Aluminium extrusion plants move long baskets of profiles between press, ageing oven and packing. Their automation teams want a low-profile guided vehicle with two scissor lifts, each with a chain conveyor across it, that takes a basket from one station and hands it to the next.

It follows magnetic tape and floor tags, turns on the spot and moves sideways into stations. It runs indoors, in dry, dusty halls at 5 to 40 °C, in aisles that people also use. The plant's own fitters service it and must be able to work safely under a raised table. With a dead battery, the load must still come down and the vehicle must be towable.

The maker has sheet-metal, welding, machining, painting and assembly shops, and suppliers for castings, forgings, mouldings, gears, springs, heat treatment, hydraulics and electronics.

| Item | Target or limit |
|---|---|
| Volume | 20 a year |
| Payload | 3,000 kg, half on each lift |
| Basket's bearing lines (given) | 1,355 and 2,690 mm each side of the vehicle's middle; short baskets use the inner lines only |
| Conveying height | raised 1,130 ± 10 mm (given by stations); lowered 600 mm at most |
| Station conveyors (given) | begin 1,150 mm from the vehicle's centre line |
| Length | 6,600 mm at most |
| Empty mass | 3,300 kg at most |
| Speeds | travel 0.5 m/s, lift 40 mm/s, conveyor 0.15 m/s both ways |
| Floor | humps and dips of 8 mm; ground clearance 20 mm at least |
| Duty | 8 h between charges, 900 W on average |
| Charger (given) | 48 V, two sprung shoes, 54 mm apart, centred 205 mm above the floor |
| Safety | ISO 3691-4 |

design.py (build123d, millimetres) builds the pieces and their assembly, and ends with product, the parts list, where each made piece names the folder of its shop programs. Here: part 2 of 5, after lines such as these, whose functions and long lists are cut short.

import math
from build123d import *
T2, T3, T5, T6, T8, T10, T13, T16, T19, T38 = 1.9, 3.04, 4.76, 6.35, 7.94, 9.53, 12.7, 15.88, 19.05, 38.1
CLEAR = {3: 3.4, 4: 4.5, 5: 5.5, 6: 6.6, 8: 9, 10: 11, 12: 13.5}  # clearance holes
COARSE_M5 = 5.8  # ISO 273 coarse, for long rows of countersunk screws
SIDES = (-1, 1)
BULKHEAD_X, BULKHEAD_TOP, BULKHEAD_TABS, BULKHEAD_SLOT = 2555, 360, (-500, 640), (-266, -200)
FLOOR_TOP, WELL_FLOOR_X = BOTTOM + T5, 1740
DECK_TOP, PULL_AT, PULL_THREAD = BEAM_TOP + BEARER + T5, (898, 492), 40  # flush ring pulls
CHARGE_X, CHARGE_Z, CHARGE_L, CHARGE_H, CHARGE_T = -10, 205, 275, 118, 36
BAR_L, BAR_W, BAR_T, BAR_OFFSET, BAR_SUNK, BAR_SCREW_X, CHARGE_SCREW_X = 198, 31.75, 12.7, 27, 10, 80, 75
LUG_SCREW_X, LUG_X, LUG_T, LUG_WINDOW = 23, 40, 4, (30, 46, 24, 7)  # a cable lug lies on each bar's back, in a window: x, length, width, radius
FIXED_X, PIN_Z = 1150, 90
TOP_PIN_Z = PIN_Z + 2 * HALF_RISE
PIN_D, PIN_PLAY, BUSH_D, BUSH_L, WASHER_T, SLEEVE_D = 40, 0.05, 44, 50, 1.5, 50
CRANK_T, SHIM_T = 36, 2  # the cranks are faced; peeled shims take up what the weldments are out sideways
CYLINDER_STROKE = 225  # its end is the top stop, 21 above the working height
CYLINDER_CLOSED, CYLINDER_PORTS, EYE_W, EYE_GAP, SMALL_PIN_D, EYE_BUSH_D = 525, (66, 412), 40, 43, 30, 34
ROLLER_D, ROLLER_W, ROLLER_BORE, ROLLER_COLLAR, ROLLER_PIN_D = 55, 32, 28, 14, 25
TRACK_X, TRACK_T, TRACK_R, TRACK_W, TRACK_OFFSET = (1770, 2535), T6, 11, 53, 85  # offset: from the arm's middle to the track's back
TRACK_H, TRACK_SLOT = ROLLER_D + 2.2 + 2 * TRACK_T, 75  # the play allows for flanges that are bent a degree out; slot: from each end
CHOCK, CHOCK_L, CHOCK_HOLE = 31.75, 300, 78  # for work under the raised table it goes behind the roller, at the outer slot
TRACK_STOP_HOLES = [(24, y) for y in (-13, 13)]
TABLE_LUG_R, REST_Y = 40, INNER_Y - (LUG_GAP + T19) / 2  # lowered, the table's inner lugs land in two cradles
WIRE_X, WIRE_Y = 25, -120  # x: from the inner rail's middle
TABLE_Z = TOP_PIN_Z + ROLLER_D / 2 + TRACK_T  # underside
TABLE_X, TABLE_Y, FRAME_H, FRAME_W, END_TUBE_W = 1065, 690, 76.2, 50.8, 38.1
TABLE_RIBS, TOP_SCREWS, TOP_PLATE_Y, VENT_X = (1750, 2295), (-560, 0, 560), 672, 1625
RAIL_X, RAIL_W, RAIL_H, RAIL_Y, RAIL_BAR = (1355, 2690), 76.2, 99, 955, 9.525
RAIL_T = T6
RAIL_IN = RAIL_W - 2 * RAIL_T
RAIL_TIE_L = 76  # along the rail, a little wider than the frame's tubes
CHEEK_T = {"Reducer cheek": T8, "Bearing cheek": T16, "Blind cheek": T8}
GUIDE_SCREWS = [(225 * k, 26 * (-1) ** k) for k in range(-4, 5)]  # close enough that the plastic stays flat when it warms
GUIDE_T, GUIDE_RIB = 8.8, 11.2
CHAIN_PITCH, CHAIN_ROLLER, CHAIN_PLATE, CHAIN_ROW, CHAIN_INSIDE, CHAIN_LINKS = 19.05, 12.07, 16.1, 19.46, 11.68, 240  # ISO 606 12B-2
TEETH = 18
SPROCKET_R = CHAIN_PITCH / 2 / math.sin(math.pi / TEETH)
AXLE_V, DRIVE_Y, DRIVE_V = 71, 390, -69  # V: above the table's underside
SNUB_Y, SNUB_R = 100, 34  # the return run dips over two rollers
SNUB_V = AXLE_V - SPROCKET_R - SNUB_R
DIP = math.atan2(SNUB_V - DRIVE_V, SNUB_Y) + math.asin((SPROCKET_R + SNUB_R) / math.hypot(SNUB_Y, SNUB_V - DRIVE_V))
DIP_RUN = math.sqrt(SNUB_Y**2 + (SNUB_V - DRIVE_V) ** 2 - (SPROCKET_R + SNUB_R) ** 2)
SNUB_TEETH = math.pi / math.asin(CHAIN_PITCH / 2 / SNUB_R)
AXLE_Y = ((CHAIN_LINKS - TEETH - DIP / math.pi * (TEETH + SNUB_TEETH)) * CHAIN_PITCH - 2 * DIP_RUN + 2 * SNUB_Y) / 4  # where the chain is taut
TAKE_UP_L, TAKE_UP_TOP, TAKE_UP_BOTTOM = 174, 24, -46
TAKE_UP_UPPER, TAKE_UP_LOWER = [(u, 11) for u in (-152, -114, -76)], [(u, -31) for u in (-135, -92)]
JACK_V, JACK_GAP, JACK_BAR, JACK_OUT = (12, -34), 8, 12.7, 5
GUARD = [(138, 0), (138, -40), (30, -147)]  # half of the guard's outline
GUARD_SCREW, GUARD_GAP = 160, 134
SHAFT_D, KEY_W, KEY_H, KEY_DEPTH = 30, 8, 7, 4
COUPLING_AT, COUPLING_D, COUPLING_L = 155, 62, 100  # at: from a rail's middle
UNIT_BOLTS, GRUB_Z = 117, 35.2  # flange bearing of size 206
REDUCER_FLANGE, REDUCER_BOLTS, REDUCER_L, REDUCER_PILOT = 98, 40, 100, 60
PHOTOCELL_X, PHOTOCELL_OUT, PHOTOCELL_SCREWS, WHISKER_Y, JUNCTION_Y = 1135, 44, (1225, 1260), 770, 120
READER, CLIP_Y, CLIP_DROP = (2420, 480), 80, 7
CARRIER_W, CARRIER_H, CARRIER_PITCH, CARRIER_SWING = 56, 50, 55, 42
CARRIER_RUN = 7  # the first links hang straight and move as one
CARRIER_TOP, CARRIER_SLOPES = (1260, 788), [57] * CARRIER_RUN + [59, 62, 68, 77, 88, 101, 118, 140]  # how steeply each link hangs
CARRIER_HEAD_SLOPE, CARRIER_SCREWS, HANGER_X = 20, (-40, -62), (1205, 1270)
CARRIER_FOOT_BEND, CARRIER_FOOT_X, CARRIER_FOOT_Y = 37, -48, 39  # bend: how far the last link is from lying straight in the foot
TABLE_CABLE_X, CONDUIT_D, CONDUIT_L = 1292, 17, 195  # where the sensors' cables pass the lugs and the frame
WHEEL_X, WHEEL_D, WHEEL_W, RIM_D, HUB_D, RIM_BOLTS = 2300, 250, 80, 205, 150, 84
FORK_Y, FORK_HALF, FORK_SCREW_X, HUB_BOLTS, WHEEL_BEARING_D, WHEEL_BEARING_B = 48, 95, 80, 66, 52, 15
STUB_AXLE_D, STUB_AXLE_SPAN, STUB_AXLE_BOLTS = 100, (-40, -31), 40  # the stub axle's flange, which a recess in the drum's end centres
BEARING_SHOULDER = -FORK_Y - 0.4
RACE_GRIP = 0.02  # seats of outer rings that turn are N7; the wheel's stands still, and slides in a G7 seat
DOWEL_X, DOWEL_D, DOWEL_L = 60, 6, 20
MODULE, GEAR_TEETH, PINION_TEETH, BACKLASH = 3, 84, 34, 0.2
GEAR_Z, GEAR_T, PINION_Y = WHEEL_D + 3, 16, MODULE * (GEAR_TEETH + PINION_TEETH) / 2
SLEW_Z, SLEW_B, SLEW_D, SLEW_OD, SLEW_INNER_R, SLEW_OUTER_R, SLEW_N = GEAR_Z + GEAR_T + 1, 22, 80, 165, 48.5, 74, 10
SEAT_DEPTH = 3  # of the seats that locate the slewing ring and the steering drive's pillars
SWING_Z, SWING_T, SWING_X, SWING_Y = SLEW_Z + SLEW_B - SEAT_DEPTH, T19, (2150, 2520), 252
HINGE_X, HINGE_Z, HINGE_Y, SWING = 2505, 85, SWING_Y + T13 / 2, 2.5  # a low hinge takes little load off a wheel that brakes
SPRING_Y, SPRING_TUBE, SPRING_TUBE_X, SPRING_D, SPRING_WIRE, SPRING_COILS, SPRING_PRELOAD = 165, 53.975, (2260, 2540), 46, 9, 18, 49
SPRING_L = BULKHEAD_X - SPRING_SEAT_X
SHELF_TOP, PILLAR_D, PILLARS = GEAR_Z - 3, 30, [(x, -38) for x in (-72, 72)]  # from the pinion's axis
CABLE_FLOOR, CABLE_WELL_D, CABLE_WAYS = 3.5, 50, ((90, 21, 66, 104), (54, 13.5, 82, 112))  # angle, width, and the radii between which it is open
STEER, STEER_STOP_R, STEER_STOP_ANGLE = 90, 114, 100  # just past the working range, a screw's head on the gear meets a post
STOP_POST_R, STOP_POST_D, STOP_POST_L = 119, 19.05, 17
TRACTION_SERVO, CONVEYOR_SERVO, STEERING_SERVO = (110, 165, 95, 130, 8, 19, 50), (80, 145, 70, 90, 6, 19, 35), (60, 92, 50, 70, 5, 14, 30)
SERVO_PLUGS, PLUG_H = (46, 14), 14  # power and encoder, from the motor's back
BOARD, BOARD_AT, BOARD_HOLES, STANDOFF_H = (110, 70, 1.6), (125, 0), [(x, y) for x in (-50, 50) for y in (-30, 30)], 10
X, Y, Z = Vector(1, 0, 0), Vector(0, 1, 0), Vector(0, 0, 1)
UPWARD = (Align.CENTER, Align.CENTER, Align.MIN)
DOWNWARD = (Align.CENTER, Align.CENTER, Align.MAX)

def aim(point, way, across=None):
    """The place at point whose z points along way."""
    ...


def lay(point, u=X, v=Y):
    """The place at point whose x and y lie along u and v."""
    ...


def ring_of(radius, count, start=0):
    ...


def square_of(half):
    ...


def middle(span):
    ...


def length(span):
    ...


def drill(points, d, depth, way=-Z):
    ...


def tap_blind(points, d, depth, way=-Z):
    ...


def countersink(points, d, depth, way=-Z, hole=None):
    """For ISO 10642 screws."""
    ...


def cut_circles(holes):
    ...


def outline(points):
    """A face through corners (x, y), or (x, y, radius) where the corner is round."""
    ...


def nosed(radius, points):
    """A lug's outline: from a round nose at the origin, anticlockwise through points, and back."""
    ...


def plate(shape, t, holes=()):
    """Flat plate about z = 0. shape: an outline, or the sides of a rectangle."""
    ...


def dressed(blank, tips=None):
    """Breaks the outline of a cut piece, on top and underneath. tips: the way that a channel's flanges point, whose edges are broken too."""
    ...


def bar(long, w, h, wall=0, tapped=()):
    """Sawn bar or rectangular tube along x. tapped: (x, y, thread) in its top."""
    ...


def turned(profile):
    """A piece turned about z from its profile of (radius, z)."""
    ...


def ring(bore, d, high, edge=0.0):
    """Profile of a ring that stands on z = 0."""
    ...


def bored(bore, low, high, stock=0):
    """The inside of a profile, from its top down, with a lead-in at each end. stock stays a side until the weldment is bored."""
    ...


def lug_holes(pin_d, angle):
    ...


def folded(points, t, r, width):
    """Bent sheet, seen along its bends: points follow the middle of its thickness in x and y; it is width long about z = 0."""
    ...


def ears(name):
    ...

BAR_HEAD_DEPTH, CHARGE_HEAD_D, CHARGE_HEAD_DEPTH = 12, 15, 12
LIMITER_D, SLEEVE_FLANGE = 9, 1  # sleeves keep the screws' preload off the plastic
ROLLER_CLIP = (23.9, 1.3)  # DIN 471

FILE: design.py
ROLLER_GROOVE, JOURNAL_R, AXLE_SEAT_R = ROLLER_COLLAR + ROLLER_W + 0.7, ROLLER_PIN_D / 2 - PIN_PLAY / 2, BUSH_D / 2 + 0.03
ROLLER_AXLE = [(0, -CRANK_T), (BUSH_D / 2 - 1, -CRANK_T), (AXLE_SEAT_R, -CRANK_T + 2), (AXLE_SEAT_R, 0), (25, 0), (25, ROLLER_COLLAR - 1), (24, ROLLER_COLLAR), (JOURNAL_R, ROLLER_COLLAR),
               (JOURNAL_R, ROLLER_GROOVE), (ROLLER_CLIP[0] / 2, ROLLER_GROOVE), (ROLLER_CLIP[0] / 2, ROLLER_GROOVE + ROLLER_CLIP[1]), (JOURNAL_R, ROLLER_GROOVE + ROLLER_CLIP[1]),
               (JOURNAL_R, ROLLER_GROOVE + 3.5), (JOURNAL_R - 0.5, ROLLER_GROOVE + 4), (0, ROLLER_GROOVE + 4)]
ROLLER = ring(ROLLER_BORE + 1, ROLLER_D, ROLLER_W, 1) + [(ROLLER_BORE / 2, ROLLER_W - 0.5), (ROLLER_BORE / 2, 0.5)]


def make_roller_axle():
    return turned(ROLLER_AXLE)


def make_roller():
    return turned(ROLLER)


def bent_roller_track():
    """Its back lies on x = 0 and it opens toward -x; z runs along it."""
    y, half = TRACK_H / 2 - TRACK_T / 2, length(TRACK_X) / 2
    with BuildPart() as part:
        add(folded([(-TRACK_W, -y), (-TRACK_T / 2, -y), (-TRACK_T / 2, y), (-TRACK_W, y)], TRACK_T, TRACK_R, 2 * half))
        with BuildSketch(Plane.YZ):
            with Locations(*[(0, s * (half - TRACK_SLOT)) for s in SIDES]):
                SlotOverall(48, 21, rotation=90)
        extrude(amount=-TRACK_T, mode=Mode.SUBTRACT)
        drill([(0, v, s * (half - u)) for s in SIDES for u, v in TRACK_STOP_HOLES], 6, TRACK_T, -X)
    return part.part


def make_roller_track():
    return dressed(bent_roller_track(), tips=-X)


def make_track_stop():
    """It lies on the track's back, x = 0, and reaches across the track's end, y = 0."""
    with BuildPart() as part:
        add(folded([(TRACK_T / 2, -36), (TRACK_T / 2, TRACK_R + TRACK_T / 2), (-TRACK_W, TRACK_R + TRACK_T / 2)], TRACK_T, TRACK_R, TRACK_H - 6))
        drill([(0, -u, v) for u, v in TRACK_STOP_HOLES], CLEAR[6], TRACK_T, X)
    return part.part


def make_service_chock():
    with BuildPart() as part:
        Box(CHOCK_L, CHOCK, CHOCK)
        tap_blind([(CHOCK_HOLE - CHOCK_L / 2, 0, CHOCK / 2)], 6, 10)
    return part.part


# ---------------------------------------------------------------- table and conveyor

MAIN_SPAN, STUB_SPAN = (RAIL_X[0] + RAIL_W / 2, RAIL_X[1] - RAIL_W / 2), (TABLE_X + END_TUBE_W, RAIL_X[0] - RAIL_W / 2)
FRAME_Y = TABLE_Y - FRAME_W / 2
SHORT_TOP_SCREWS = [(middle(STUB_SPAN) + a * 70, b * (FRAME_Y - 6)) for a in SIDES for b in SIDES]
STRIPS = {"Long return strip": (-RAIL_Y, DRIVE_Y - GUARD_GAP), "Short return strip": (DRIVE_Y + GUARD_GAP, RAIL_Y)}


def make_table_side_tube():
    """y points outward."""
    with BuildPart() as part:
        add(bar(length(MAIN_SPAN), FRAME_W, FRAME_H, T5))
        drill([(VENT_X - middle(MAIN_SPAN), FRAME_W / 2, 0)], 9, T5, -Y)  # vent
    return part.part


def make_table_stub_tube():
    """y points outward."""
    with BuildPart() as part:
        add(bar(length(STUB_SPAN), FRAME_W, FRAME_H, T5))
        for s in SIDES:  # drilled top and bottom, so that one piece serves both sides
            drill([(a * 70, -6, s * FRAME_H / 2) for a in SIDES], 5, T5, -Z * s)
        drill([(x - middle(STUB_SPAN), FRAME_W / 2, 0) for x in PHOTOCELL_SCREWS], 5, T5, -Y)
        drill([(TABLE_CABLE_X - middle(STUB_SPAN), FRAME_W / 2, 0)], CONDUIT_D, FRAME_W, -Y)
    return part.part


def make_table_end_tube():
    return bar(2 * TABLE_Y - 2 * T3, END_TUBE_W, FRAME_H, T5)


def make_end_tube_cap():
    with BuildPart() as part:
        with BuildSketch():
            RectangleRounded(END_TUBE_W, FRAME_H, 2 * T5)
            Circle(2, mode=Mode.SUBTRACT)  # vent
        extrude(amount=T3 / 2, both=True)
    return part.part


def make_table_rib():
    return bar(2 * (TABLE_Y - FRAME_W), FRAME_W, FRAME_W, T5, [(y, 0, 5) for y in TOP_SCREWS])


def make_table_lug():
    """It spans from the end tube to the inner rail. The origin is the pin."""
    a, b, low = STUB_SPAN[0] - FIXED_X, STUB_SPAN[1] - FIXED_X, TABLE_Z - TOP_PIN_Z
    high = low + FRAME_H - 10
    holes = lug_holes(PIN_D, 90) + [(TABLE_CABLE_X - FIXED_X, low + FRAME_H / 2, 22)]
    return plate(nosed(TABLE_LUG_R, [(b - 50, low + 2), (b, low + 2), (b, high), (a, high), (a, low)]), T19, holes)


def top_plate(span, holes):
    return dressed(plate(outline([(span[0], -TOP_PLATE_Y, 3), (span[1], -TOP_PLATE_Y, 3), (span[1], TOP_PLATE_Y, 3), (span[0], TOP_PLATE_Y, 3)]), T3, holes))


def make_table_top():
    return top_plate((MAIN_SPAN[0] + 6, MAIN_SPAN[1] - 6), [(x, y, CLEAR[5]) for x in TABLE_RIBS for y in TOP_SCREWS])


def make_reader_table_top():
    with BuildPart() as part:
        add(make_table_top())
        drill([(READER[0] + x, READER[1], T3 / 2) for x in ears("Load reader")], CLEAR[4], T3)
        drill([(*READER, T3 / 2)], 18, T3)
    return part.part


def make_short_table_top():
    return top_plate((TABLE_X + 20, STUB_SPAN[1] - 6), [(x, y, CLEAR[5]) for x, y in SHORT_TOP_SCREWS])


def rail_side(more=()):
    holes = [(s * (AXLE_Y + u), AXLE_V + v - RAIL_H / 2, 8) for s in SIDES for u, v in TAKE_UP_UPPER + TAKE_UP_LOWER]
    return dressed(plate((2 * RAIL_Y, RAIL_H), RAIL_T, holes + [(y, v - RAIL_H / 2, d) for y, v, d in more]))


def make_rail_side():
    return rail_side()


def make_switch_rail_side():
    return rail_side([(s * WHISKER_Y + k * 10, 60, 4) for s in SIDES for k in SIDES] + [(JUNCTION_Y + y, 38, 4) for y in ears("Junction box")])


def make_rail_top():
    return bar(2 * RAIL_Y, RAIL_W, RAIL_BAR, tapped=[(y, x, 5) for y, x in GUIDE_SCREWS])


def make_rail_tie():
    """It carries the top wall of a side tube through the inner rail to the stub tube"""
    return plate((RAIL_TIE_L, RAIL_IN), RAIL_T)


def make_long_return_strip():
    span = STRIPS["Long return strip"]
    return plate((length(span), RAIL_IN), RAIL_T, [(DRIVE_Y - GUARD_SCREW - middle(span), 0, 6), (WIRE_Y - middle(span), WIRE_X, 6)])


def make_short_return_strip():
    span = STRIPS["Short return strip"]
    return plate((length(span), RAIL_IN), RAIL_T, [(DRIVE_Y + GUARD_SCREW - middle(span), 0, 6)])


GUIDE_HALF = [(RAIL_W / 2, 0), (RAIL_W / 2, GUIDE_T), (CHAIN_ROW / 2 + 5, GUIDE_T), (CHAIN_ROW / 2 + 5, GUIDE_RIB), (CHAIN_ROW / 2 - 5, GUIDE_RIB), (CHAIN_ROW / 2 - 5, GUIDE_T)]
GUIDE = GUIDE_HALF + [(-x, z) for x, z in GUIDE_HALF[::-1]]


def make_chain_guide():
    """The chain's rollers run on its two ribs."""
    with BuildPart() as part:
        with BuildSketch(Plane.YZ):
            Polygon(*GUIDE, align=None)
        extrude(amount=RAIL_Y, both=True)
        countersink([(y, x, GUIDE_T) for y, x in GUIDE_SCREWS], 5, GUIDE_T, hole=COARSE_M5)
    return part.part


def make_take_up_plate():
    """Its origin is the sprocket's axle. Five M8 screws clamp it on bare steel."""
    with BuildPart() as part:
        with BuildSketch():
            add(nosed(TAKE_UP_TOP, [(-TAKE_UP_L, TAKE_UP_TOP), (-TAKE_UP_L, TAKE_UP_BOTTOM), (-45, TAKE_UP_BOTTOM)]))
            cut_circles([(0, 0, CLEAR[10])])
            with Locations(*TAKE_UP_UPPER, *TAKE_UP_LOWER):
                SlotOverall(24, CLEAR[8], mode=Mode.SUBTRACT)
        extrude(amount=T6 / 2, both=True)
    return part.part


def make_clamp_plate():
    half = (TAKE_UP_LOWER[1][0] - TAKE_UP_LOWER[0][0]) / 2
    return plate((2 * half + 34, 28), T3, [(s * half, 0, CLEAR[8]) for s in SIDES])


def make_jack_block():
    """Its -y face is welded to the rail."""
    half = (JACK_V[0] - JACK_V[1]) / 2
    return bar(2 * half + 20, JACK_BAR, JACK_BAR, tapped=[(s * half, JACK_OUT - JACK_BAR / 2, 6) for s in SIDES])


SPROCKET_AXLE_HALF = [(9.5, RAIL_W / 2), (10.005, RAIL_W / 2 - 1), (10.005, 16), (13, 16)]
SPROCKET_AXLE = [(0, -RAIL_W / 2), *[(r, -z) for r, z in SPROCKET_AXLE_HALF], *SPROCKET_AXLE_HALF[::-1], (0, RAIL_W / 2)]
SNUB_PIN = [(r, z - RAIL_IN / 2) for r, z in ring(0, 20 - PIN_PLAY, RAIL_IN, 0.5)]
SNUB_L, SNUB_BORE = RAIL_IN - 1.2, 23
SNUB_ROLLER = [(r, z - SNUB_L / 2) for r, z in ring(SNUB_BORE + 1, 2 * SNUB_R - CHAIN_PLATE - 3, SNUB_L, 1) + [(SNUB_BORE / 2, SNUB_L - 0.5), (SNUB_BORE / 2, 0.5)]]
AXLE_THREAD, SNUB_THREAD = (10, 16), (8, 14)  # size and depth


def tapped_both_ends(profile, half, thread):
    with BuildPart() as part:
        add(turned(profile))
        for s in SIDES:
            tap_blind([(0, 0, s * half)], *thread, -Z * s)
    return part.part


def make_sprocket_axle():
    return tapped_both_ends(SPROCKET_AXLE, RAIL_W / 2, AXLE_THREAD)


def make_snub_pin():
    return tapped_both_ends(SNUB_PIN, RAIL_IN / 2, SNUB_THREAD)


def make_snub_roller():
    return turned(SNUB_ROLLER)


def drive_cheek(name, holes):
    half = [(u + 3, v - 3 * (v < 0)) for u, v in GUARD]
    shape = outline([half[0], (-half[0][0], 0), *[(-u, v, 8) for u, v in half[1:]], *[(u, v, 8) for u, v in half[:0:-1]]])
    return plate(shape, CHEEK_T[name], [(s * SNUB_Y, SNUB_V, CLEAR[8]) for s in SIDES] + [(u, DRIVE_V + v, d) for u, v, d in holes])


def make_blind_cheek():
    return drive_cheek("Blind cheek", [])


def make_bearing_cheek():
    return drive_cheek("Bearing cheek", [(0, 0, 42)] + [(s * UNIT_BOLTS / 2, 0, 14) for s in SIDES])


def make_reducer_cheek():
    return drive_cheek("Reducer cheek", [(0, 0, REDUCER_PILOT + 0.4)] + [(u, v, 8) for u, v in square_of(REDUCER_BOLTS)])


def make_chain_guard():
    half = [(GUARD_SCREW + 12, -T2 / 2), (GUARD[0][0], -T2 / 2), *GUARD[1:]]
    with BuildPart() as part:
        add(folded(half + [(-u, v) for u, v in half[::-1]], T2, T2, RAIL_IN - 1))
        drill([(s * GUARD_SCREW, 0, 0) for s in SIDES], CLEAR[6], T2, -Y)
    return part.part


# The stubs' z runs from the rail's middle toward the torque tube. Clamp couplings make the three into one stiff shaft on two bearings.
STUB_END, REDUCER_SOCKET, KEY_L = COUPLING_AT - 0.5, 50, 40
COUPLING_KEY, REDUCER_KEY = COUPLING_AT - COUPLING_L / 4, -RAIL_IN / 2 - T8 - REDUCER_SOCKET / 2
COUPLING_SCREWS = [(a * 22.5, b * COUPLING_L / 4) for a in SIDES for b in SIDES]
IDLE_STUB = [(r, z - 31) for r, z in ring(0, SHAFT_D - 0.02, STUB_END + 31, 1)]
DRIVEN_STUB_START = round(REDUCER_KEY - REDUCER_SOCKET / 2 + 1)
DRIVEN_STUB = [(r, z + DRIVEN_STUB_START) for r, z in ring(0, SHAFT_D - 0.02, STUB_END - DRIVEN_STUB_START, 1)]
TORQUE_TUBE, TUBE_END_L = (38.1, 3.96), 64  # an end's z runs from the tube's end toward its coupling
TORQUE_TUBE_L, TUBE_END_KEY = length(RAIL_X) - 2 * (COUPLING_AT + 0.5 + TUBE_END_L), TUBE_END_L + 0.5 - COUPLING_L / 4
TUBE_END = [(0, -25), (13.6, -25), (14.6, -24), (14.6, 0), (TORQUE_TUBE[0] / 2, 0), (TORQUE_TUBE[0] / 2, 10), (SHAFT_D / 2 - 0.01, 10),
            (SHAFT_D / 2 - 0.01, TUBE_END_L - 1), (SHAFT_D / 2 - 1.01, TUBE_END_L), (0, TUBE_END_L)]
KEY_FLOOR = SHAFT_D / 2 - KEY_DEPTH  # from the axis


def keyed_shaft(profile, keys):
    with BuildPart() as part:
        add(turned(profile))
        with BuildSketch(Plane.YZ.offset(KEY_FLOOR)):
            with Locations(*[(0, z) for z in keys]):
                SlotOverall(KEY_L, KEY_W, rotation=90)  # DIN 6885
        extrude(amount=KEY_H, mode=Mode.SUBTRACT)
    return part.part


def make_idle_stub():
    return keyed_shaft(IDLE_STUB, [0, COUPLING_KEY])


def make_driven_stub():
    return keyed_shaft(DRIVEN_STUB, [REDUCER_KEY, 0, COUPLING_KEY])


def make_tube_end():
    """Its spigot clears the raw bore; its collar has the tube's size, so that both are welded in line in V-blocks."""
    return keyed_shaft(TUBE_END, [TUBE_END_KEY])


def make_torque_tube():
    d, wall = TORQUE_TUBE
    return turned([(r, z - TORQUE_TUBE_L / 2) for r, z in ring(d - 2 * wall, d, TORQUE_TUBE_L)])


def make_photocell_bracket():
    """x as on the vehicle; y points away from the table's side."""
    step = PHOTOCELL_SCREWS[0] - 28
    with BuildPart() as part:
        add(folded([(PHOTOCELL_X - 24, PHOTOCELL_OUT - T3 / 2), (step, PHOTOCELL_OUT - T3 / 2), (step, T3 / 2), (PHOTOCELL_SCREWS[1] + 20, T3 / 2)], T3, T3, 58))
        drill([(x, 0, 0) for x in PHOTOCELL_SCREWS], CLEAR[5], T3, Y)
        drill([(PHOTOCELL_X, PHOTOCELL_OUT, 0)], 12.5, T3, -Y)
    return part.part


def carrier_pins():
    """The cable carrier's hinges in x and z, from the table down to the floor."""
    pins = [Vector(CARRIER_TOP)]
    for slope in CARRIER_SLOPES:
        pins.append(pins[-1] + Vector(CARRIER_PITCH, 0).rotate(Axis.Z, -slope))
    return pins


def carrier_screws():
    return [Vector(CARRIER_TOP) + Vector(u, 0).rotate(Axis.Z, -CARRIER_HEAD_SLOPE) for u in CARRIER_SCREWS]


def make_carrier_hanger():
    (a, b), (x, z), top = HANGER_X, CARRIER_TOP, TABLE_Z + 45
    shape = outline([(a, top), (a, z + 90), (x - 76, z + 40, 8), (x - 76, z + 10, 8), (x - 30, z - 6, 8), (b, z + 90), (b, top)])
    return plate(shape, T6, [(p.X, p.Y, 6) for p in carrier_screws()])


# ---------------------------------------------------------------- drive unit

FORK_SCREWS = [(a * FORK_SCREW_X, b * (FORK_Y + T16 / 2)) for a in SIDES for b in SIDES]
FORK_FIXTURE = [(-55, 75), (55, 75), (0, 100)]  # holes that hold the bearing fork on the mill's plate
STEER_STOPS = [(STOP_POST_R * math.sin(math.radians(s * STEER_STOP_ANGLE)), STOP_POST_R * math.cos(math.radians(STEER_STOP_ANGLE))) for s in SIDES]


SLEW_SEAT_D, SLEW_RELIEF, PILLAR_SEAT_D, SWING_GROMMET_D = SLEW_OD + 0.04, (126, SEAT_DEPTH + 1), PILLAR_D + 0.02, 60
PILLAR_SEATS = [(x, y - PINION_Y) for x, y in PILLARS]
SWING_FIXTURE = [(-125, -90), (-125, 90), (125, -105), (125, 105), (160, -215)]  # holes that hold it on the mill
SWING_NOTCH = (145, 75)  # the traction cables rise through it


def make_swing_plate():
    """Its origin is the steering axis, on its underside. The seats of the slewing ring and of the pillars are milled together after welding, and set the gears' centres."""
    a, b = (x - WHEEL_X for x in SWING_X)
    u, v = SWING_NOTCH
    with BuildPart() as part:
        with BuildSketch():
            add(outline([(a, -130, 20), (-85, -SWING_Y), (b, -SWING_Y), (b, -v), (u, -v, 15), (u, v, 15), (b, v), (b, SWING_Y), (-85, SWING_Y), (a, 130, 20)]))
            cut_circles([(0, 0, SWING_GROMMET_D)] + [(x, y, 5) for x, y in ring_of(SLEW_OUTER_R, SLEW_N)] + [(x, y, 12) for x, y in PILLAR_SEATS])
            cut_circles([(x, y, 20.5) for x, y in [*FORK_SCREWS, (0, -PINION_Y)]] + [(x, y, CLEAR[8]) for x, y in SWING_FIXTURE])
        extrude(amount=SWING_T)
        drill([(0, 0, 0)], SLEW_SEAT_D, SEAT_DEPTH, Z)
        drill([(0, 0, 0)], *SLEW_RELIEF, Z)
        drill([(x, y, 0) for x, y in PILLAR_SEATS], PILLAR_SEAT_D, SEAT_DEPTH, Z)
    return dressed(part.part)


def make_swing_cheek():
    """Its origin is the hinge. The two corners toward the bulkhead are the stops."""
    back, top, nose, tan = BULKHEAD_X - HINGE_X, SWING_Z + SWING_T / 2 - HINGE_Z, WHEEL_X - 80 - HINGE_X, math.tan(math.radians(SWING))
    reach, low = back / math.cos(math.radians(SWING)), 52
    shape = outline([(reach - low * tan, -low), (reach - low * tan - 3, 0), (reach - top * tan, top), (nose, top), (nose, top - 85, 15), (-45, -low, 30)])
    return dressed(plate(shape, T13, [(0, 0, 48.4)]))


SWING_BOSS_L = EYE_GAP - 1
SPRING_SEAT = [(0, -8), (22.7, -8), (23.2, -7.5), (23.2, 0), (13.6, 0), (13.6, 11), (12.6, 12), (0, 12)]
SPRING_SPIGOT = ring(CLEAR[10], 26.5, 14, 1)
SPRING_TUBE_WALL = 2.8


def make_stop_post():
    return turned(ring(0, STOP_POST_D, STOP_POST_L))


def swing_boss_profile(stock=0):
    half = SWING_BOSS_L / 2
    return [(23.5, -half), (24, 0.5 - half), (24, half - 0.5), (23.5, half), *bored(EYE_BUSH_D, -half, half, stock)]


def make_swing_boss():
    return turned(swing_boss_profile())


SHELF_PILLAR = ring(CLEAR[12], PILLAR_D - 0.02, SWING_Z - SHELF_TOP + 2 * SEAT_DEPTH, 0.5)


def make_shelf_pillar():
    return turned(SHELF_PILLAR)


def make_spring_tube():
    return turned(ring(SPRING_TUBE - 2 * SPRING_TUBE_WALL, SPRING_TUBE, length(SPRING_TUBE_X)))


def make_spring_cap():
    with BuildPart() as part:
        with BuildSketch():
            Circle(SPRING_TUBE / 2)
            Circle(6, mode=Mode.SUBTRACT)
        extrude(amount=T13 / 2, both=True)
    return part.part


def make_spring_seat():
    return turned(SPRING_SEAT)


def make_spring_spigot():
    return turned(SPRING_SPIGOT)


def make_wheel_spring():
    return turned(ring(SPRING_D - 2 * SPRING_WIRE, SPRING_D, SPRING_L))


def gear_outline(teeth):
    """Involute teeth at 20 degrees; one points along x."""
    pitch, angle = MODULE * teeth / 2, math.radians(20)
    base, root, tip = pitch * math.cos(angle), pitch - 1.25 * MODULE, pitch + MODULE

    def flank(r, side, k):
        roll = math.acos(min(base / r, 1))
        half = (math.pi * MODULE / 2 - BACKLASH) / 2 / pitch + math.tan(angle) - angle - math.tan(roll) + roll
        return r * math.cos(2 * math.pi * k / teeth + side * half), r * math.sin(2 * math.pi * k / teeth + side * half)
    edges = []
    for k in range(teeth):
        edges += [Edge.make_three_point_arc(*[flank(r, -1, k) for r in (root, pitch, tip)]), Edge.make_line(flank(tip, -1, k), flank(tip, 1, k)),
                  Edge.make_three_point_arc(*[flank(r, 1, k) for r in (tip, pitch, root)]), Edge.make_line(flank(root, 1, k), flank(root, -1, k + 1))]
    return Face(Wire(edges))


GEAR_R, PINION_R, PINION_T = MODULE * (GEAR_TEETH + 2) / 2, MODULE * (PINION_TEETH + 2) / 2, 18
GEAR_HUB = [(60, GEAR_T), (60, GEAR_T + 1), (SLEW_D / 2 - 0.02, GEAR_T + 1), (SLEW_D / 2 - 0.02, GEAR_T + 4.5), (SLEW_D / 2 - 0.52, GEAR_T + 5), (0, GEAR_T + 5)]
GEAR_BLANK = [(0, 0), (GEAR_R, 0), (GEAR_R, GEAR_T), *GEAR_HUB]
PINION_SEAT, PINION_L, PINION_TEETH_Z, PINION_BORE, PINION_HUB_R, PINION_KEY_L = 6, 38, 12, 25, 25, 36  # seat: above the reducer's flange
PINION_HUB = [(PINION_BORE / 2 + 0.5, 0), (PINION_HUB_R, 0), (PINION_HUB_R, PINION_L), (PINION_BORE / 2, PINION_L), (PINION_BORE / 2, 0.5)]
PINION_RIM = [(PINION_HUB_R, PINION_TEETH_Z), (PINION_R, PINION_TEETH_Z), (PINION_R, PINION_TEETH_Z + PINION_T), (PINION_HUB_R, PINION_TEETH_Z + PINION_T)]
PINION_BLANK = PINION_HUB[:2] + PINION_RIM + PINION_HUB[2:]
DOWELS = [(a * DOWEL_X, b * (FORK_Y + T16 / 2)) for a in SIDES for b in SIDES]
PINION_KEYWAY = (KEY_W, PINION_BORE / 2 + 3.3)  # DIN 6885


def make_steering_gear():
    with BuildPart() as part:
        extrude(gear_outline(GEAR_TEETH), amount=GEAR_T)
        add(turned([(0, GEAR_T), *GEAR_HUB]))
        countersink([(x, y, 0) for x, y in ring_of(SLEW_INNER_R, SLEW_N)], 5, GEAR_T + 1, Z)
        drill([(x, y, 0) for x, y in FORK_SCREWS], CLEAR[10], GEAR_T, Z)
        drill([(x, y, 0) for x, y in DOWELS], DOWEL_D, GEAR_T, Z)
        drill([(0, STEER_STOP_R, 0)], 8, GEAR_T, Z)
        drill([(0, 0, CABLE_FLOOR)], CABLE_WELL_D, 2 * GEAR_T, Z)
        for angle, wide, start, end in CABLE_WAYS:
            for z, inner in ((CABLE_FLOOR, 0), (0, start)):
                with BuildSketch(Plane.XY.offset(z)):
                    with PolarLocations((inner + end) / 2, 1, angle):
                        SlotOverall(end - inner, wide)
                extrude(amount=2 * GEAR_T, mode=Mode.SUBTRACT)
    return part.part


def make_steering_pinion():
    with BuildPart() as part:
        extrude(Pos(0, 0, PINION_TEETH_Z) * gear_outline(PINION_TEETH), amount=PINION_T)
        drill([(0, 0, 0)], PINION_BORE, PINION_L, Z)
        add(turned(PINION_HUB))
        Box(PINION_KEYWAY[1], PINION_KEYWAY[0], PINION_L, align=(Align.MIN, Align.CENTER, Align.MIN), mode=Mode.SUBTRACT)
    return part.part


def make_steering_shelf():
    """Its origin is the pinion's axis, on its underside. It hangs on two pillars, whose seats are milled together with the gearbox's."""
    with BuildPart() as part:
        with BuildSketch():
            add(outline([(-92, -62, 15), (92, -62, 15), (92, -15, 15), (60, 52, 10), (-60, 52, 10), (-92, -15, 15)]))
            cut_circles([(0, 0, REDUCER_PILOT)] + [(x, y, 8) for x, y in square_of(REDUCER_BOLTS)] + [(x, y, CLEAR[12]) for x, y in PILLARS])
        extrude(amount=T16)
        drill([(x, y, T16) for x, y in PILLARS], PILLAR_SEAT_D, SEAT_DEPTH)
    return part.part


FORK_TOP, WHEEL_SEAT_D, WHEEL_SEAT_LEAD = GEAR_Z - WHEEL_D / 2, WHEEL_BEARING_D + RACE_GRIP, 0.8


def fork_outline(radius, stock=0):
    """Its origin is the wheel's axis. stock stays on the top edge until it is milled, together with the bore."""
    return nosed(radius, [(FORK_HALF, FORK_TOP - 40), (FORK_HALF, FORK_TOP + stock), (-FORK_HALF, FORK_TOP + stock), (-FORK_HALF, FORK_TOP - 40)])


def fork(radius, holes):
    with BuildPart() as part:
        add(plate(fork_outline(radius), T16, holes))
        tap_blind([(s * FORK_SCREW_X, FORK_TOP, 0) for s in SIDES], 10, 21, -Y)
        drill([(s * DOWEL_X, FORK_TOP, 0) for s in SIDES], DOWEL_D, DOWEL_L / 2 + 2, -Y)
    return part.part


MOTOR_FORK_R, BEARING_FORK_R = 82, 48


def make_motor_fork():
    _, _, pilot, circle, screw, *_ = TRACTION_SERVO
    return fork(MOTOR_FORK_R, [(0, 0, pilot)] + [(x, y, screw) for x, y in ring_of(circle / 2, 4, 45)] + [(x, y, CLEAR[8]) for x, y in ring_of(HUB_BOLTS, 4)])

def make_bearing_fork():
    """It slides onto the bearing by hand, with its lead-in first."""
    with BuildPart() as part:
        add(fork(BEARING_FORK_R, [(0, 0, WHEEL_SEAT_D)] + [(x, y, CLEAR[8]) for x, y in FORK_FIXTURE]))
        with Locations((0, 0, T16 / 2)):
            Cone(WHEEL_SEAT_D / 2, WHEEL_SEAT_D / 2 + WHEEL_SEAT_LEAD, WHEEL_SEAT_LEAD, align=DOWNWARD, mode=Mode.SUBTRACT)
    return part.part


RIM_WEB = (14, 26)
WHEEL_RIM = [(94.5, -WHEEL_W / 2), (RIM_D / 2 - 1, -WHEEL_W / 2), (RIM_D / 2, -WHEEL_W / 2 + 1), (RIM_D / 2, WHEEL_W / 2 - 1), (RIM_D / 2 - 1, WHEEL_W / 2), (94.5, WHEEL_W / 2),
             (94.5, RIM_WEB[1]), (HUB_D / 2 + 0.55, RIM_WEB[1]), (HUB_D / 2 + 0.05, RIM_WEB[1] - 0.5), (HUB_D / 2 + 0.05, RIM_WEB[0]), (94.5, RIM_WEB[0])]


def make_wheel_rim():
    with BuildPart() as part:
        add(turned(WHEEL_RIM))
        drill([(x, y, RIM_WEB[1]) for x, y in ring_of(RIM_BOLTS, 8)], CLEAR[8], length(RIM_WEB))
    return part.part


WHEEL_JOURNAL_R, STUB_PILOT_R, STUB_AXLE_END = 12.505, STUB_AXLE_D / 2 - 0.01, -FORK_Y - 20  # bearing 6205 on a k5 seat; the pilot is g6
WHEEL_GROOVE = BEARING_SHOULDER - WHEEL_BEARING_B - ROLLER_CLIP[1]  # a DIN 471 circlip, as on the rollers, keeps the bearing against its shoulder
STUB_AXLE_SCREWS = ring_of(STUB_AXLE_BOLTS, 6)
STUB_AXLE = [(0, STUB_AXLE_END), (12, STUB_AXLE_END), (WHEEL_JOURNAL_R, STUB_AXLE_END + 1),
             (WHEEL_JOURNAL_R, WHEEL_GROOVE), (ROLLER_CLIP[0] / 2, WHEEL_GROOVE), (ROLLER_CLIP[0] / 2, WHEEL_GROOVE + ROLLER_CLIP[1]), (WHEEL_JOURNAL_R, WHEEL_GROOVE + ROLLER_CLIP[1]),
             (WHEEL_JOURNAL_R, BEARING_SHOULDER), (16, BEARING_SHOULDER), (16, STUB_AXLE_SPAN[0] - 3), (19, STUB_AXLE_SPAN[0]),
             (STUB_PILOT_R - 0.5, STUB_AXLE_SPAN[0]), (STUB_PILOT_R, STUB_AXLE_SPAN[0] + 0.5), (STUB_PILOT_R, STUB_AXLE_SPAN[1] - 1), (STUB_PILOT_R - 1, STUB_AXLE_SPAN[1]), (0, STUB_AXLE_SPAN[1])]


def make_stub_axle():
    """It carries the wheel's support bearing, and stands on its flat back while that is pressed on"""
    with BuildPart() as part:
        add(turned(STUB_AXLE))
        drill([(x, y, STUB_AXLE_SPAN[1]) for x, y in STUB_AXLE_SCREWS], CLEAR[6], length(STUB_AXLE_SPAN))
    return part.part


# ---------------------------------------------------------------- bought parts

HEADS = {3: (5.5, 2.5), 4: (7, 3), 5: (8.5, 4), 6: (10, 5), 8: (13, 6), 10: (16, 8), 12: (18, 10)}  # ISO 4762: head and key
LOCK_NUTS = {4: (7, 3.2, 5), 12: (18, 10.8, 14.4)}  # ISO 10511: across flats, height of the hexagon, height over all
FLATS = {8: (13, 5.3), 10: (16, 6.4), 12: (18, 7.5), 14: (21, 8.8)}  # ISO 4017: across flats, head's height


def hexagon(flats, z, high, mode=Mode.ADD):
    with BuildSketch(Plane.XY.offset(z)) as shape:
        RegularPolygon(flats / 2, 6, major_radius=False)
    extrude(shape.sketch, amount=high, mode=mode)


def make_screw(kind, d, long):
    """kind: Cap (ISO 4762), Button (ISO 7380), Sunk (ISO 10642), Set (ISO 4026) or Hex (ISO 4017)."""
    with BuildPart() as part:
        Cylinder(d / 2, long, align=DOWNWARD)
        if kind == "Cap":
            Cylinder(HEADS[d][0] / 2, d, align=UPWARD)
            hexagon(HEADS[d][1], d, -0.55 * d, Mode.SUBTRACT)
        elif kind == "Button":
            add(turned([(0, 0), (0.92 * d, 0), (0.92 * d, 0.1 * d), (0.76 * d, 0.32 * d), (0.4 * d, 0.55 * d), (0, 0.55 * d)]))
            hexagon(HEADS[d][1] - 1, 0.55 * d, -0.4 * d, Mode.SUBTRACT)
        elif kind == "Sunk":
            Cone(d / 2, 1.12 * d, 0.62 * d, align=DOWNWARD)
            hexagon(HEADS[d][1] - 1, 0, -0.4 * d, Mode.SUBTRACT)
        elif kind == "Set":
            hexagon(d / 2, 0, -0.6 * d, Mode.SUBTRACT)
        else:
            hexagon(FLATS[d][0], 0, FLATS[d][1])
    return part.part


def nut(d, flats, high):
    with BuildPart() as part:
        hexagon(flats, 0, high)
        drill([(0, 0, high)], d, high)
    return part.part


def make_lock_nut(d):
    """ISO 10511."""
    flats, low, high = LOCK_NUTS[d]
    with BuildPart() as part:
        add(nut(d, flats, low))
        add(turned([(d / 2, low), (0.47 * flats, low), (0.4 * flats, high), (d / 2, high)]))
    return part.part


def make_sensor_nut():
    return nut(12, 17, 4)


def make_jam_nut():
    return nut(12, 18, 6)


def make_weld_nut():
    return nut(6, 11, 5)


def make_meter_nut():
    return nut(22, 27, 6)


def make_flange_bolt():
    """EN 1665, M8 x 16."""
    with BuildPart() as part:
        add(turned([(0, -16), (4, -16), (4, 0), (9, 0), (9, 1.2), (6, 2.4), (0, 2.4)]))
        hexagon(13, 0, 8.1)
    return part.part


def make_grease_nipple():
    """DIN 71412 A, M6."""
    with BuildPart() as part:
        add(studded(6, 5.5, [(3.2, 0), (3.2, 3), (2.4, 5), (2.4, 6.6), (3.25, 7.8), (3.25, 8.6), (1.6, 10.5), (0, 10.5)]))
        hexagon(7, 0, 3)
    return part.part


def make_dowel_pin():
    return turned(ring(0, DOWEL_D, DOWEL_L, 0.6))


def make_ring_pull():
    """Its ring lies folded in its cup; its flange lies on z = 0."""
    r = PULL_THREAD / 2
    return turned([(0, -14), (r, -14), (r, 0), (25, 0), (25, 0.6), (23, 1.5), (18, 1.5), (18, -5), (17.5, -5), (17.5, 1), (13.5, 1), (13.5, -5), (0, -5)])


def make_pull_nut():
    return nut(PULL_THREAD, 46, 6)


def make_cable_lug():
    """A right-angle lug: its palm lies on z = 0, and its screw stands at the origin."""
    reach = LUG_X - LUG_SCREW_X
    with BuildPart() as part:
        with BuildSketch():
            with Locations((reach / 2, 0)):
                SlotCenterToCenter(reach, 16)
            cut_circles([(0, 0, 6.4)])
        extrude(amount=LUG_T)
        with Locations((reach, 0, 0)):
            Cylinder(6, CHARGE_T - BAR_SUNK - 2, align=UPWARD)
    return part.part


def coupling_shell(side):
    """One side (x) of a clamp coupling about z."""
    with BuildPart() as part:
        add(turned([(r, z - COUPLING_L / 2) for r, z in ring(SHAFT_D - 0.02, COUPLING_D, COUPLING_L, 1)]))
        split(bisect_by=Plane.YZ.offset(side * 0.5), keep=Keep.TOP if side > 0 else Keep.BOTTOM)
    return part.part


def make_coupling_half():
    with BuildPart() as part:
        add(coupling_shell(1))
        Box(KEY_FLOOR + KEY_H + 0.3, KEY_W + 0.02, COUPLING_L, align=(Align.MIN, Align.CENTER, Align.CENTER), mode=Mode.SUBTRACT)
        drill([(0, y, z) for y, z in COUPLING_SCREWS], 8, COUPLING_D / 2, X)
    return part.part


def make_coupling_cap():
    with BuildPart() as part:
        add(coupling_shell(-1))
        drill([(0, y, z) for y, z in COUPLING_SCREWS], CLEAR[8], COUPLING_D / 2, -X)
        drill([(-10, y, z) for y, z in COUPLING_SCREWS], 14, COUPLING_D / 2, -X)
    return part.part


def flanged_sleeve(long):
    """The head of an M6 screw bears on z = 0."""
    r = LIMITER_D / 2
    return turned([(3.15, 0), (r + 2, 0), (r + 2, SLEEVE_FLANGE), (r, SLEEVE_FLANGE), (r, long), (3.15, long)])


def make_bar_sleeve():
    return flanged_sleeve(CHARGE_T - BAR_SUNK - BAR_HEAD_DEPTH)


def make_wall_sleeve():
    return flanged_sleeve(CHARGE_T - CHARGE_HEAD_DEPTH)


def make_conduit():
    """Its collar and a barb catch the frame tube's outer wall between them."""
    r = CONDUIT_D / 2 - 0.1
    return turned([(r - 1.4, -1.5), (r + 2, -1.5), (r + 2, 0), (r, 0), (r, T5 + 0.2), (r + 0.5, T5 + 0.2), (r, T5 + 3), (r, CONDUIT_L), (r - 1.4, CONDUIT_L)])


def make_pinion_washer():
    return turned(ring(8.4, 35, 2.5))


def make_axle_spacer():
    return turned(ring(20.2, 26, 8))


def make_cable_clip():
    """It sticks to a face at z = 0; the cable runs along x."""
    with BuildPart() as part:
        Box(25, 25, 2, align=DOWNWARD)
        Box(8, 10, CLIP_DROP + 5, align=DOWNWARD)
        drill([(-4, 0, -CLIP_DROP)], 5.2, 8, X)
    return part.part


def make_board_standoff():
    with BuildPart() as part:
        hexagon(5.5, 0, STANDOFF_H)
        Cylinder(1.5, 6, align=DOWNWARD)
        drill([(0, 0, STANDOFF_H)], 3, 7)
    return part.part


def make_cover_latch():
    with BuildPart() as part:
        add(turned([(0, -12), (3, -12), (3, 0), (24, 0), (23, 3), (9, 4), (0, 4)]))
        with Locations((0, 0, 4)):
            Box(30, 5, 14, align=UPWARD)
    return part.part


def eye_bolt(d, long, collar, outer, inner):
    with BuildPart() as part:
        Cylinder(d / 2, long, align=DOWNWARD)
        Cone(collar / 2, collar / 2 - 0.15 * d, 0.6 * d, align=UPWARD)
        with Locations((0, 0, outer / 2 + 0.5)):
            Torus((outer + inner) / 4, (outer - inner) / 4, rotation=(90, 0, 0))
    return part.part


def make_lifting_eye():
    return eye_bolt(20, 30, 44, 72, 40)


def make_wire_eye():
    return eye_bolt(6, 8, 12, 27, 16)


# Wrapped bushes are split and about 0.1 oversize in an H7 seat; they are drawn closed, at their fitted size
def make_pivot_bush():
    return turned(ring(PIN_D + 0.02, BUSH_D, BUSH_L))


def make_crank_bush():
    return turned(ring(PIN_D + 0.02, BUSH_D, 30))


def make_roller_bush():
    return turned(ring(ROLLER_PIN_D + 0.02, ROLLER_BORE, 30))


def make_snub_bush():
    return turned(ring(20.02, SNUB_BORE, 30))


def make_eye_bush():
    return turned(ring(SMALL_PIN_D + 0.04, EYE_BUSH_D, EYE_W))


def make_thrust_washer():
    return turned(ring(PIN_D + 0.4, 62, WASHER_T))


def make_shim():
    return turned(ring(PIN_D + 0.4, 62, SHIM_T))


def circlip(groove, t, back, lug):
    """DIN 471, as it sits in its groove."""
    r = groove / 2
    with BuildPart() as part:
        with BuildSketch():
            with Locations((0, 0.2 * back)):
                Circle(r + 0.8 * back)
            with Locations((-4, -0.6 * r), (4, -0.6 * r)):
                Rectangle(4, r + lug, align=(Align.CENTER, Align.MAX))
            Circle(r + lug, mode=Mode.INTERSECT)
            Circle(r, mode=Mode.SUBTRACT)
            Rectangle(4, r + 2 * lug, align=(Align.CENTER, Align.MAX), mode=Mode.SUBTRACT)
            cut_circles([(s * 4, -math.sqrt((r + lug - 2) ** 2 - 16), 2) for s in SIDES])
        extrude(amount=t)
    return part.part


def make_roller_circlip():
    return circlip(23.9, 1.2, 3, 4.4)


def parallel_key(w, h, long):
    """DIN 6885 A: it stands on x = 0 and runs along z."""
    with BuildPart() as part:
        with BuildSketch(Plane.YZ):
            SlotOverall(long - 0.1, w - 0.02, rotation=90)
        extrude(amount=h)
    return part.part


def make_shaft_key():
    return parallel_key(KEY_W, KEY_H, KEY_L)


def make_pinion_key():
    return parallel_key(KEY_W, KEY_H, PINION_KEY_L)


def make_axle_bearing_inner():
    return turned(ring(20, 28.6, 14))


def make_axle_bearing_outer():
    return turned(ring(28.7, 47, 14, 0.3))


def make_wheel_bearing_inner():
    return turned(ring(25, 33.6, WHEEL_BEARING_B))


def make_wheel_bearing_outer():
    return turned(ring(33.7, WHEEL_BEARING_D, WHEEL_BEARING_B, 0.3))


def make_flange_bearing():
    """The housing with its outer ring; its back lies on z = 0."""
    with BuildPart() as part:
        with BuildSketch():
            Circle(40)
            with Locations((-UNIT_BOLTS / 2, 0), (UNIT_BOLTS / 2, 0)):
                Circle(15.5)
            make_hull()
            cut_circles([(s * UNIT_BOLTS / 2, 0, 16) for s in SIDES])
        extrude(amount=14)
        with Locations((0, 0, 14)):
            Cone(38, 36.8, 17, align=UPWARD)
        drill([(0, 0, 0)], 39.8, 31, Z)
        drill([(0, 0, 0)], 68, 3.5, Z)
    return part.part


def make_flange_bearing_ring():
    with BuildPart() as part:
        add(turned([(r, z + 2.1) for r, z in ring(SHAFT_D, 39.7, 38.1, 0.6)]))
        drill([(20, 0, GRUB_Z)], 6, 5.5, -X)
    return part.part


def make_slewing_ring_outer():
    with BuildPart() as part:
        add(turned([(62.25, 0), (SLEW_OD / 2 - 1, 0), (SLEW_OD / 2, 1), (SLEW_OD / 2, SLEW_B - 1), (SLEW_OD / 2 - 1, SLEW_B), (62.25, SLEW_B), (62.25, 17.2), (68.45, 11), (62.25, 4.8)]))
        drill([(x, y, 0) for x, y in ring_of(SLEW_OUTER_R, SLEW_N)], CLEAR[5], SLEW_B, Z)
        drill([(x, y, 0) for x, y in ring_of(SLEW_OUTER_R, SLEW_N)], 9.5, 5.4, Z)
    return part.part


def make_slewing_ring_inner():
    with BuildPart() as part:
        add(turned([(SLEW_D / 2, 0), (61.75, 0), (61.75, 4.8), (62, 4.8), (68.2, 11), (62, 17.2), (61.75, 17.2), (61.75, SLEW_B - 0.3), (SLEW_D / 2, SLEW_B - 0.3)]))
        drill([(x, y, 0) for x, y in ring_of(SLEW_INNER_R, SLEW_N)], 5, SLEW_B, Z)
    return part.part


def cylinder_eye(x, way):
    with Locations(aim((x, 0, 0), Y)):
        Cylinder(30, EYE_W)
    with Locations((x + way * 18, 0, 0)):
        Box(36, EYE_W, 48)
    drill([(x, -EYE_W / 2, 0)], EYE_BUSH_D, EYE_W, Y)


def make_cylinder_barrel():
    """63/35: the rear pin lies along y at the origin, the rod points along x, the G 3/8 ports face +y."""
    front = CYLINDER_CLOSED - 46
    with BuildPart() as part:
        with Locations(aim((34, 0, 0), X)):
            Cylinder(37.5, front - 34, align=UPWARD)
        chamfer(part.edges().filter_by(GeomType.CIRCLE), 2)
        with Locations(*[aim((x, 0, 0), Y) for x in CYLINDER_PORTS]):
            Cylinder(12.5, 47.5, align=UPWARD)
        drill([(x, 47.5, 0) for x in CYLINDER_PORTS], 16.7, 12, -Y)
        drill([(x, 47.5, 0) for x in CYLINDER_PORTS], 7, 20, -Y)
        drill([(62, 0, 0)], 63, front - 67 - 62, X)
        drill([(front, 0, 0)], 35.1, 68, -X)
        cylinder_eye(0, 1)
    return part.part


def make_cylinder_rod():
    with BuildPart() as part:
        with Locations(aim((62, 0, 0), X)):
            Cylinder(31.45, CYLINDER_PORTS[1] - 62 - CYLINDER_STROKE, align=UPWARD)  # piston and stop tube
            Cylinder(17.45, CYLINDER_CLOSED - 92, align=UPWARD)
        cylinder_eye(CYLINDER_CLOSED, -1)
    return part.part


def hose_fitting(high):
    with BuildPart() as part:
        Cylinder(16.7 / 2, 11, align=DOWNWARD)
        hexagon(22, 0, high)
        Cylinder(9, high + 25, align=UPWARD)
        drill([(0, 0, -11)], 7, high + 36, Z)
    return part.part


def make_hose_burst_valve():
    return hose_fitting(28)


def make_leak_fitting():
    return hose_fitting(10)


def chain_pins():
    """The chain's pins in (y, v), across the vehicle and above the table's underside."""
    dip, top, low = math.degrees(DIP), AXLE_V + SPROCKET_R, AXLE_V - SPROCKET_R
    pieces = [  # a straight run from a point along a heading, or a wrap about a centre
        ("run", (-AXLE_Y, top), 0, 2 * AXLE_Y), ("wrap", (AXLE_Y, AXLE_V), SPROCKET_R, TEETH, 90, -180),
        ("run", (AXLE_Y, low), 180, AXLE_Y - DRIVE_Y - SNUB_Y), ("wrap", (DRIVE_Y + SNUB_Y, SNUB_V), SNUB_R, SNUB_TEETH, 90, dip),
        ("run", Vector(DRIVE_Y + SNUB_Y, SNUB_V) + Vector(0, SNUB_R).rotate(Axis.Z, dip), 180 + dip, DIP_RUN),
        ("wrap", (DRIVE_Y, DRIVE_V), SPROCKET_R, TEETH, dip - 90, -2 * dip),
        ("run", Vector(DRIVE_Y, DRIVE_V) + Vector(0, -SPROCKET_R).rotate(Axis.Z, -dip), 180 - dip, DIP_RUN),
        ("wrap", (DRIVE_Y - SNUB_Y, SNUB_V), SNUB_R, SNUB_TEETH, 90 - dip, dip),
        ("run", (DRIVE_Y - SNUB_Y, low), 180, AXLE_Y + DRIVE_Y - SNUB_Y), ("wrap", (-AXLE_Y, AXLE_V), SPROCKET_R, TEETH, 270, -180)]
    pins, s = [], 0
    for kind, at, *rest in pieces:
        count = rest[1] / CHAIN_PITCH if kind == "run" else rest[1] * abs(rest[3]) / 360
        while s < count and len(pins) < CHAIN_LINKS:
            reach, angle = (s * CHAIN_PITCH, rest[0]) if kind == "run" else (rest[0], rest[2] + rest[3] * s / count)
            pins.append(Vector(at) + Vector(reach, 0).rotate(Axis.Z, angle))
            s += 1
        s -= count
    return pins


def make_conveyor_chain():
    inside, r, pins = (CHAIN_ROW + CHAIN_INSIDE) / 2, CHAIN_PLATE / 2, chain_pins()
    ways = [(b - a).normalized() for a, b in zip(pins, pins[1:] + pins[:1])]
    bends = [(p, Z.cross(u + v).normalized()) for p, u, v in zip(pins, ways[-1:] + ways, ways) if (u - v).length > 1e-6]
    rims = [Wire.make_polygon([p + n * s * r for p, n in bends]) for s in (1, -1)]
    links = [lay(p, u, Z.cross(u)) for p, u in zip(pins, ways)]
    shown = [abs(p.X) > RAIL_Y - 30 or not -SPROCKET_R < p.Y < AXLE_V for p in pins]
    nose = [(-2, r - 1), (-0.9 * r, 0), (-2, 1 - r)]
    plates = [at * Wire.make_polygon(nose + [(CHAIN_PITCH - x, -y) for x, y in nose]) for at, show in zip(links[::2], shown[::2]) if show]
    rollers = [at * Wire.make_polygon(ring_of(CHAIN_ROLLER / 2, 6, 30)) for at, show in zip(links, shown) if show]
    pierced, plated, waist = Face(rims[0], rims[1:] + rollers), Face(rims[0], rims[1:] + plates), inside - CHAIN_INSIDE

    def walls(wires, start, end):
        return [face for wire in wires for face in Shell.extrude(Pos(0, 0, start) * wire, Z * (end - start)).faces()]
    faces = walls(rims, -waist, waist)
    for s in SIDES:
        levels = [s * z for z in (waist, inside, inside + 2, inside + 4)]
        for wires, start, end in zip((rollers, rims, plates), levels, levels[1:]):
            faces += walls(wires, start, end)
        faces += [Pos(0, 0, z) * face for z, face in zip(levels, (pierced, pierced, plated))] + [Pos(0, 0, levels[-1]) * Face(wire) for wire in plates]
    with BuildPart() as part:
        add(Solid(Shell(faces)), clean=False)
    return part.part


def sprocket(hub_d, hub_l):
    """Duplex, about z; a tooth gap lies along x."""
    with BuildPart() as part:
        with BuildSketch(*[Plane.XY.offset(s * CHAIN_ROW / 2) for s in SIDES]):
            Circle(SPROCKET_R + 5)
            with PolarLocations(SPROCKET_R, TEETH):
                Circle(CHAIN_ROLLER / 2 + 0.15, mode=Mode.SUBTRACT)
                Polygon((-2, -5.85), (7, -9.4), (7, 9.4), (-2, 5.85), align=None, mode=Mode.SUBTRACT)
        extrude(amount=5.4, both=True)
        Cylinder(43, CHAIN_ROW)
        Cylinder(hub_d / 2, hub_l)
    return part.part


def make_end_sprocket():
    with BuildPart() as part:
        add(sprocket(64, 60))
        drill([(0, 0, 30)], 40, 60)
        for s in SIDES:
            drill([(0, 0, s * 30)], 47 - RACE_GRIP, 14, -Z * s)  # bearing 6204
    return part.part


def make_drive_sprocket():
    with BuildPart() as part:
        add(sprocket(56, 60))
        drill([(0, 0, 30)], SHAFT_D + 0.02, 60)
        Box(SHAFT_D / 2 + 3.3, KEY_W + 0.02, 60, align=(Align.MIN, Align.CENTER, Align.CENTER), mode=Mode.SUBTRACT)
        drill([(-28, 0, 23)], 6, 14, X)
    return part.part


def carrier_link():
    """It runs along x from its socket to its pivot studs; z lies across the carrier."""
    r, half, waist = CARRIER_H / 2, CARRIER_W / 2, 17
    with BuildPart() as part:
        for z, t, own, other in ((half - 4, 4, 0, CARRIER_PITCH), (half - 8, 3.9, CARRIER_PITCH, 0)):
            with BuildSketch(Plane.XY.offset(z)):
                with Locations((own, 0)):
                    Circle(r)
                with Locations(((own + abs(other - waist)) / 2, 0)):
                    Rectangle(CARRIER_PITCH - waist, CARRIER_H)
                with Locations((other, 0)):
                    Circle(r + 4, mode=Mode.SUBTRACT)
            extrude(amount=t)
        with Locations((CARRIER_PITCH, 0, half)):
            Cylinder(5.9, 5, align=DOWNWARD)
        with Locations(*[(CARRIER_PITCH / 2, s * (r - 2), 0) for s in SIDES]):
            Box(waist, 4, half, align=UPWARD)  # crossbars
        mirror(about=Plane.XY)
    return part.part


def carrier_length(count):
    """Links in a straight row."""
    with BuildPart() as part:
        with Locations(*[(k * CARRIER_PITCH, 0) for k in range(count)]):
            add(carrier_link())
        for s in SIDES:
            drill([(0, 0, s * CARRIER_W / 2)], 12, 4, -Z * s)
    return part.part


def make_carrier_link():
    return carrier_length(1)


def make_carrier_run():
    return carrier_length(CARRIER_RUN)


def make_carrier_head():
    """Its origin is the first link's pivot."""
    half, start, end = CARRIER_W / 2, CARRIER_SCREWS[0] + 11, CARRIER_SCREWS[1] - 10
    with BuildPart() as part:
        with BuildSketch(Plane.XY.offset(half - 8)):
            Circle(16)
            Rectangle(5 - start, 32, align=(Align.MAX, Align.CENTER))
        extrude(amount=3.9)
        with Locations((start, 0, half)):
            Box(start - end, 32, 4.1, align=(Align.MAX, Align.CENTER, Align.MAX))
        with Locations((0, 0, half)):
            Cylinder(5.9, 5, align=DOWNWARD)
        with Locations((start, -16, 0)):
            Box(16, 4, half, align=(Align.MAX, Align.CENTER, Align.MIN))  # crossbar
        drill([(u, 0, half) for u in CARRIER_SCREWS], CLEAR[6], 4.1)
        mirror(about=Plane.XY)
    return part.part


def make_carrier_foot():
    """Its origin is the last link's pivot."""
    low, half = FLOOR_TOP - carrier_pins()[-1].Y, CARRIER_W / 2
    with BuildPart() as part:
        with BuildSketch(Plane.XY.offset(half - 4)):
            add(nosed(12, [(CARRIER_FOOT_X - 22, low), (CARRIER_FOOT_X + 22, low)]))
            cut_circles([(0, 0, 12)])
        extrude(amount=4)
        with Locations((CARRIER_FOOT_X, low + 2, 0)):
            Box(44, 4, CARRIER_FOOT_Y + 8, align=UPWARD)
        drill([(CARRIER_FOOT_X, low, CARRIER_FOOT_Y)], CLEAR[5], 4, Y)
        mirror(about=Plane.XY)
    return part.part


def servo(size):
    """The flange's face lies on z = 0 and the body behind it; the plugs face +x."""
    side, long, pilot, circle, screw, shaft, _ = size
    with BuildPart() as part:
        with BuildSketch():
            RectangleRounded(side, side, 5)
            cut_circles([(x, y, CLEAR[screw]) for x, y in ring_of(circle / 2, 4, 45)])
        extrude(amount=-10)
        with BuildSketch(Plane.XY.offset(-10)):
            Rectangle(side, side)
            with Locations(*square_of(side / 2)):
                RectangleRounded(*[side - circle * math.sqrt(0.5) + 2 * screw] * 2, screw, mode=Mode.SUBTRACT)
        extrude(amount=35 - long)
        Cylinder(side * 0.44, long, align=DOWNWARD)  # brake and encoder
        chamfer(part.edges().group_by(Axis.Z)[0], 3)
        Cylinder(pilot / 2 - 0.02, 3, align=UPWARD)
        for z, r in zip(SERVO_PLUGS, (max(9, side / 8), 9)):
            with Locations(aim((0, 0, z - long), X)):
                Cylinder(r, side / 2 + PLUG_H, align=UPWARD)
        drill([(0, 0, 3)], shaft + 0.1, long - 12)
        drill([(0, 0, -20)], side / 2 + 1, long / 2)
    return part.part


def servo_shaft(size):
    """With its magnets, and the key that comes fitted in its end."""
    side, long, *_, shaft, end = size
    r, back = shaft / 2, -20 - long / 2 + 0.1
    with BuildPart() as part:
        add(turned([(0, 16 - long), (r, 16 - long), (r, back), (side / 4, back), (side / 4, -20.1), (r, -20.1), (r, end - 0.5), (r - 0.5, end), (0, end)]))
        with Locations((0, 0, end - 2)):
            Box(r + 2, 5, end - 12, align=(Align.MIN, Align.CENTER, Align.MAX))
    return part.part


def make_traction_motor():
    return servo(TRACTION_SERVO)


def make_traction_rotor():
    return servo_shaft(TRACTION_SERVO)


def make_conveyor_motor():
    return servo(CONVEYOR_SERVO)


def make_conveyor_rotor():
    return servo_shaft(CONVEYOR_SERVO)


def make_steering_motor():
    return servo(STEERING_SERVO)


def make_steering_rotor():
    return servo_shaft(STEERING_SERVO)
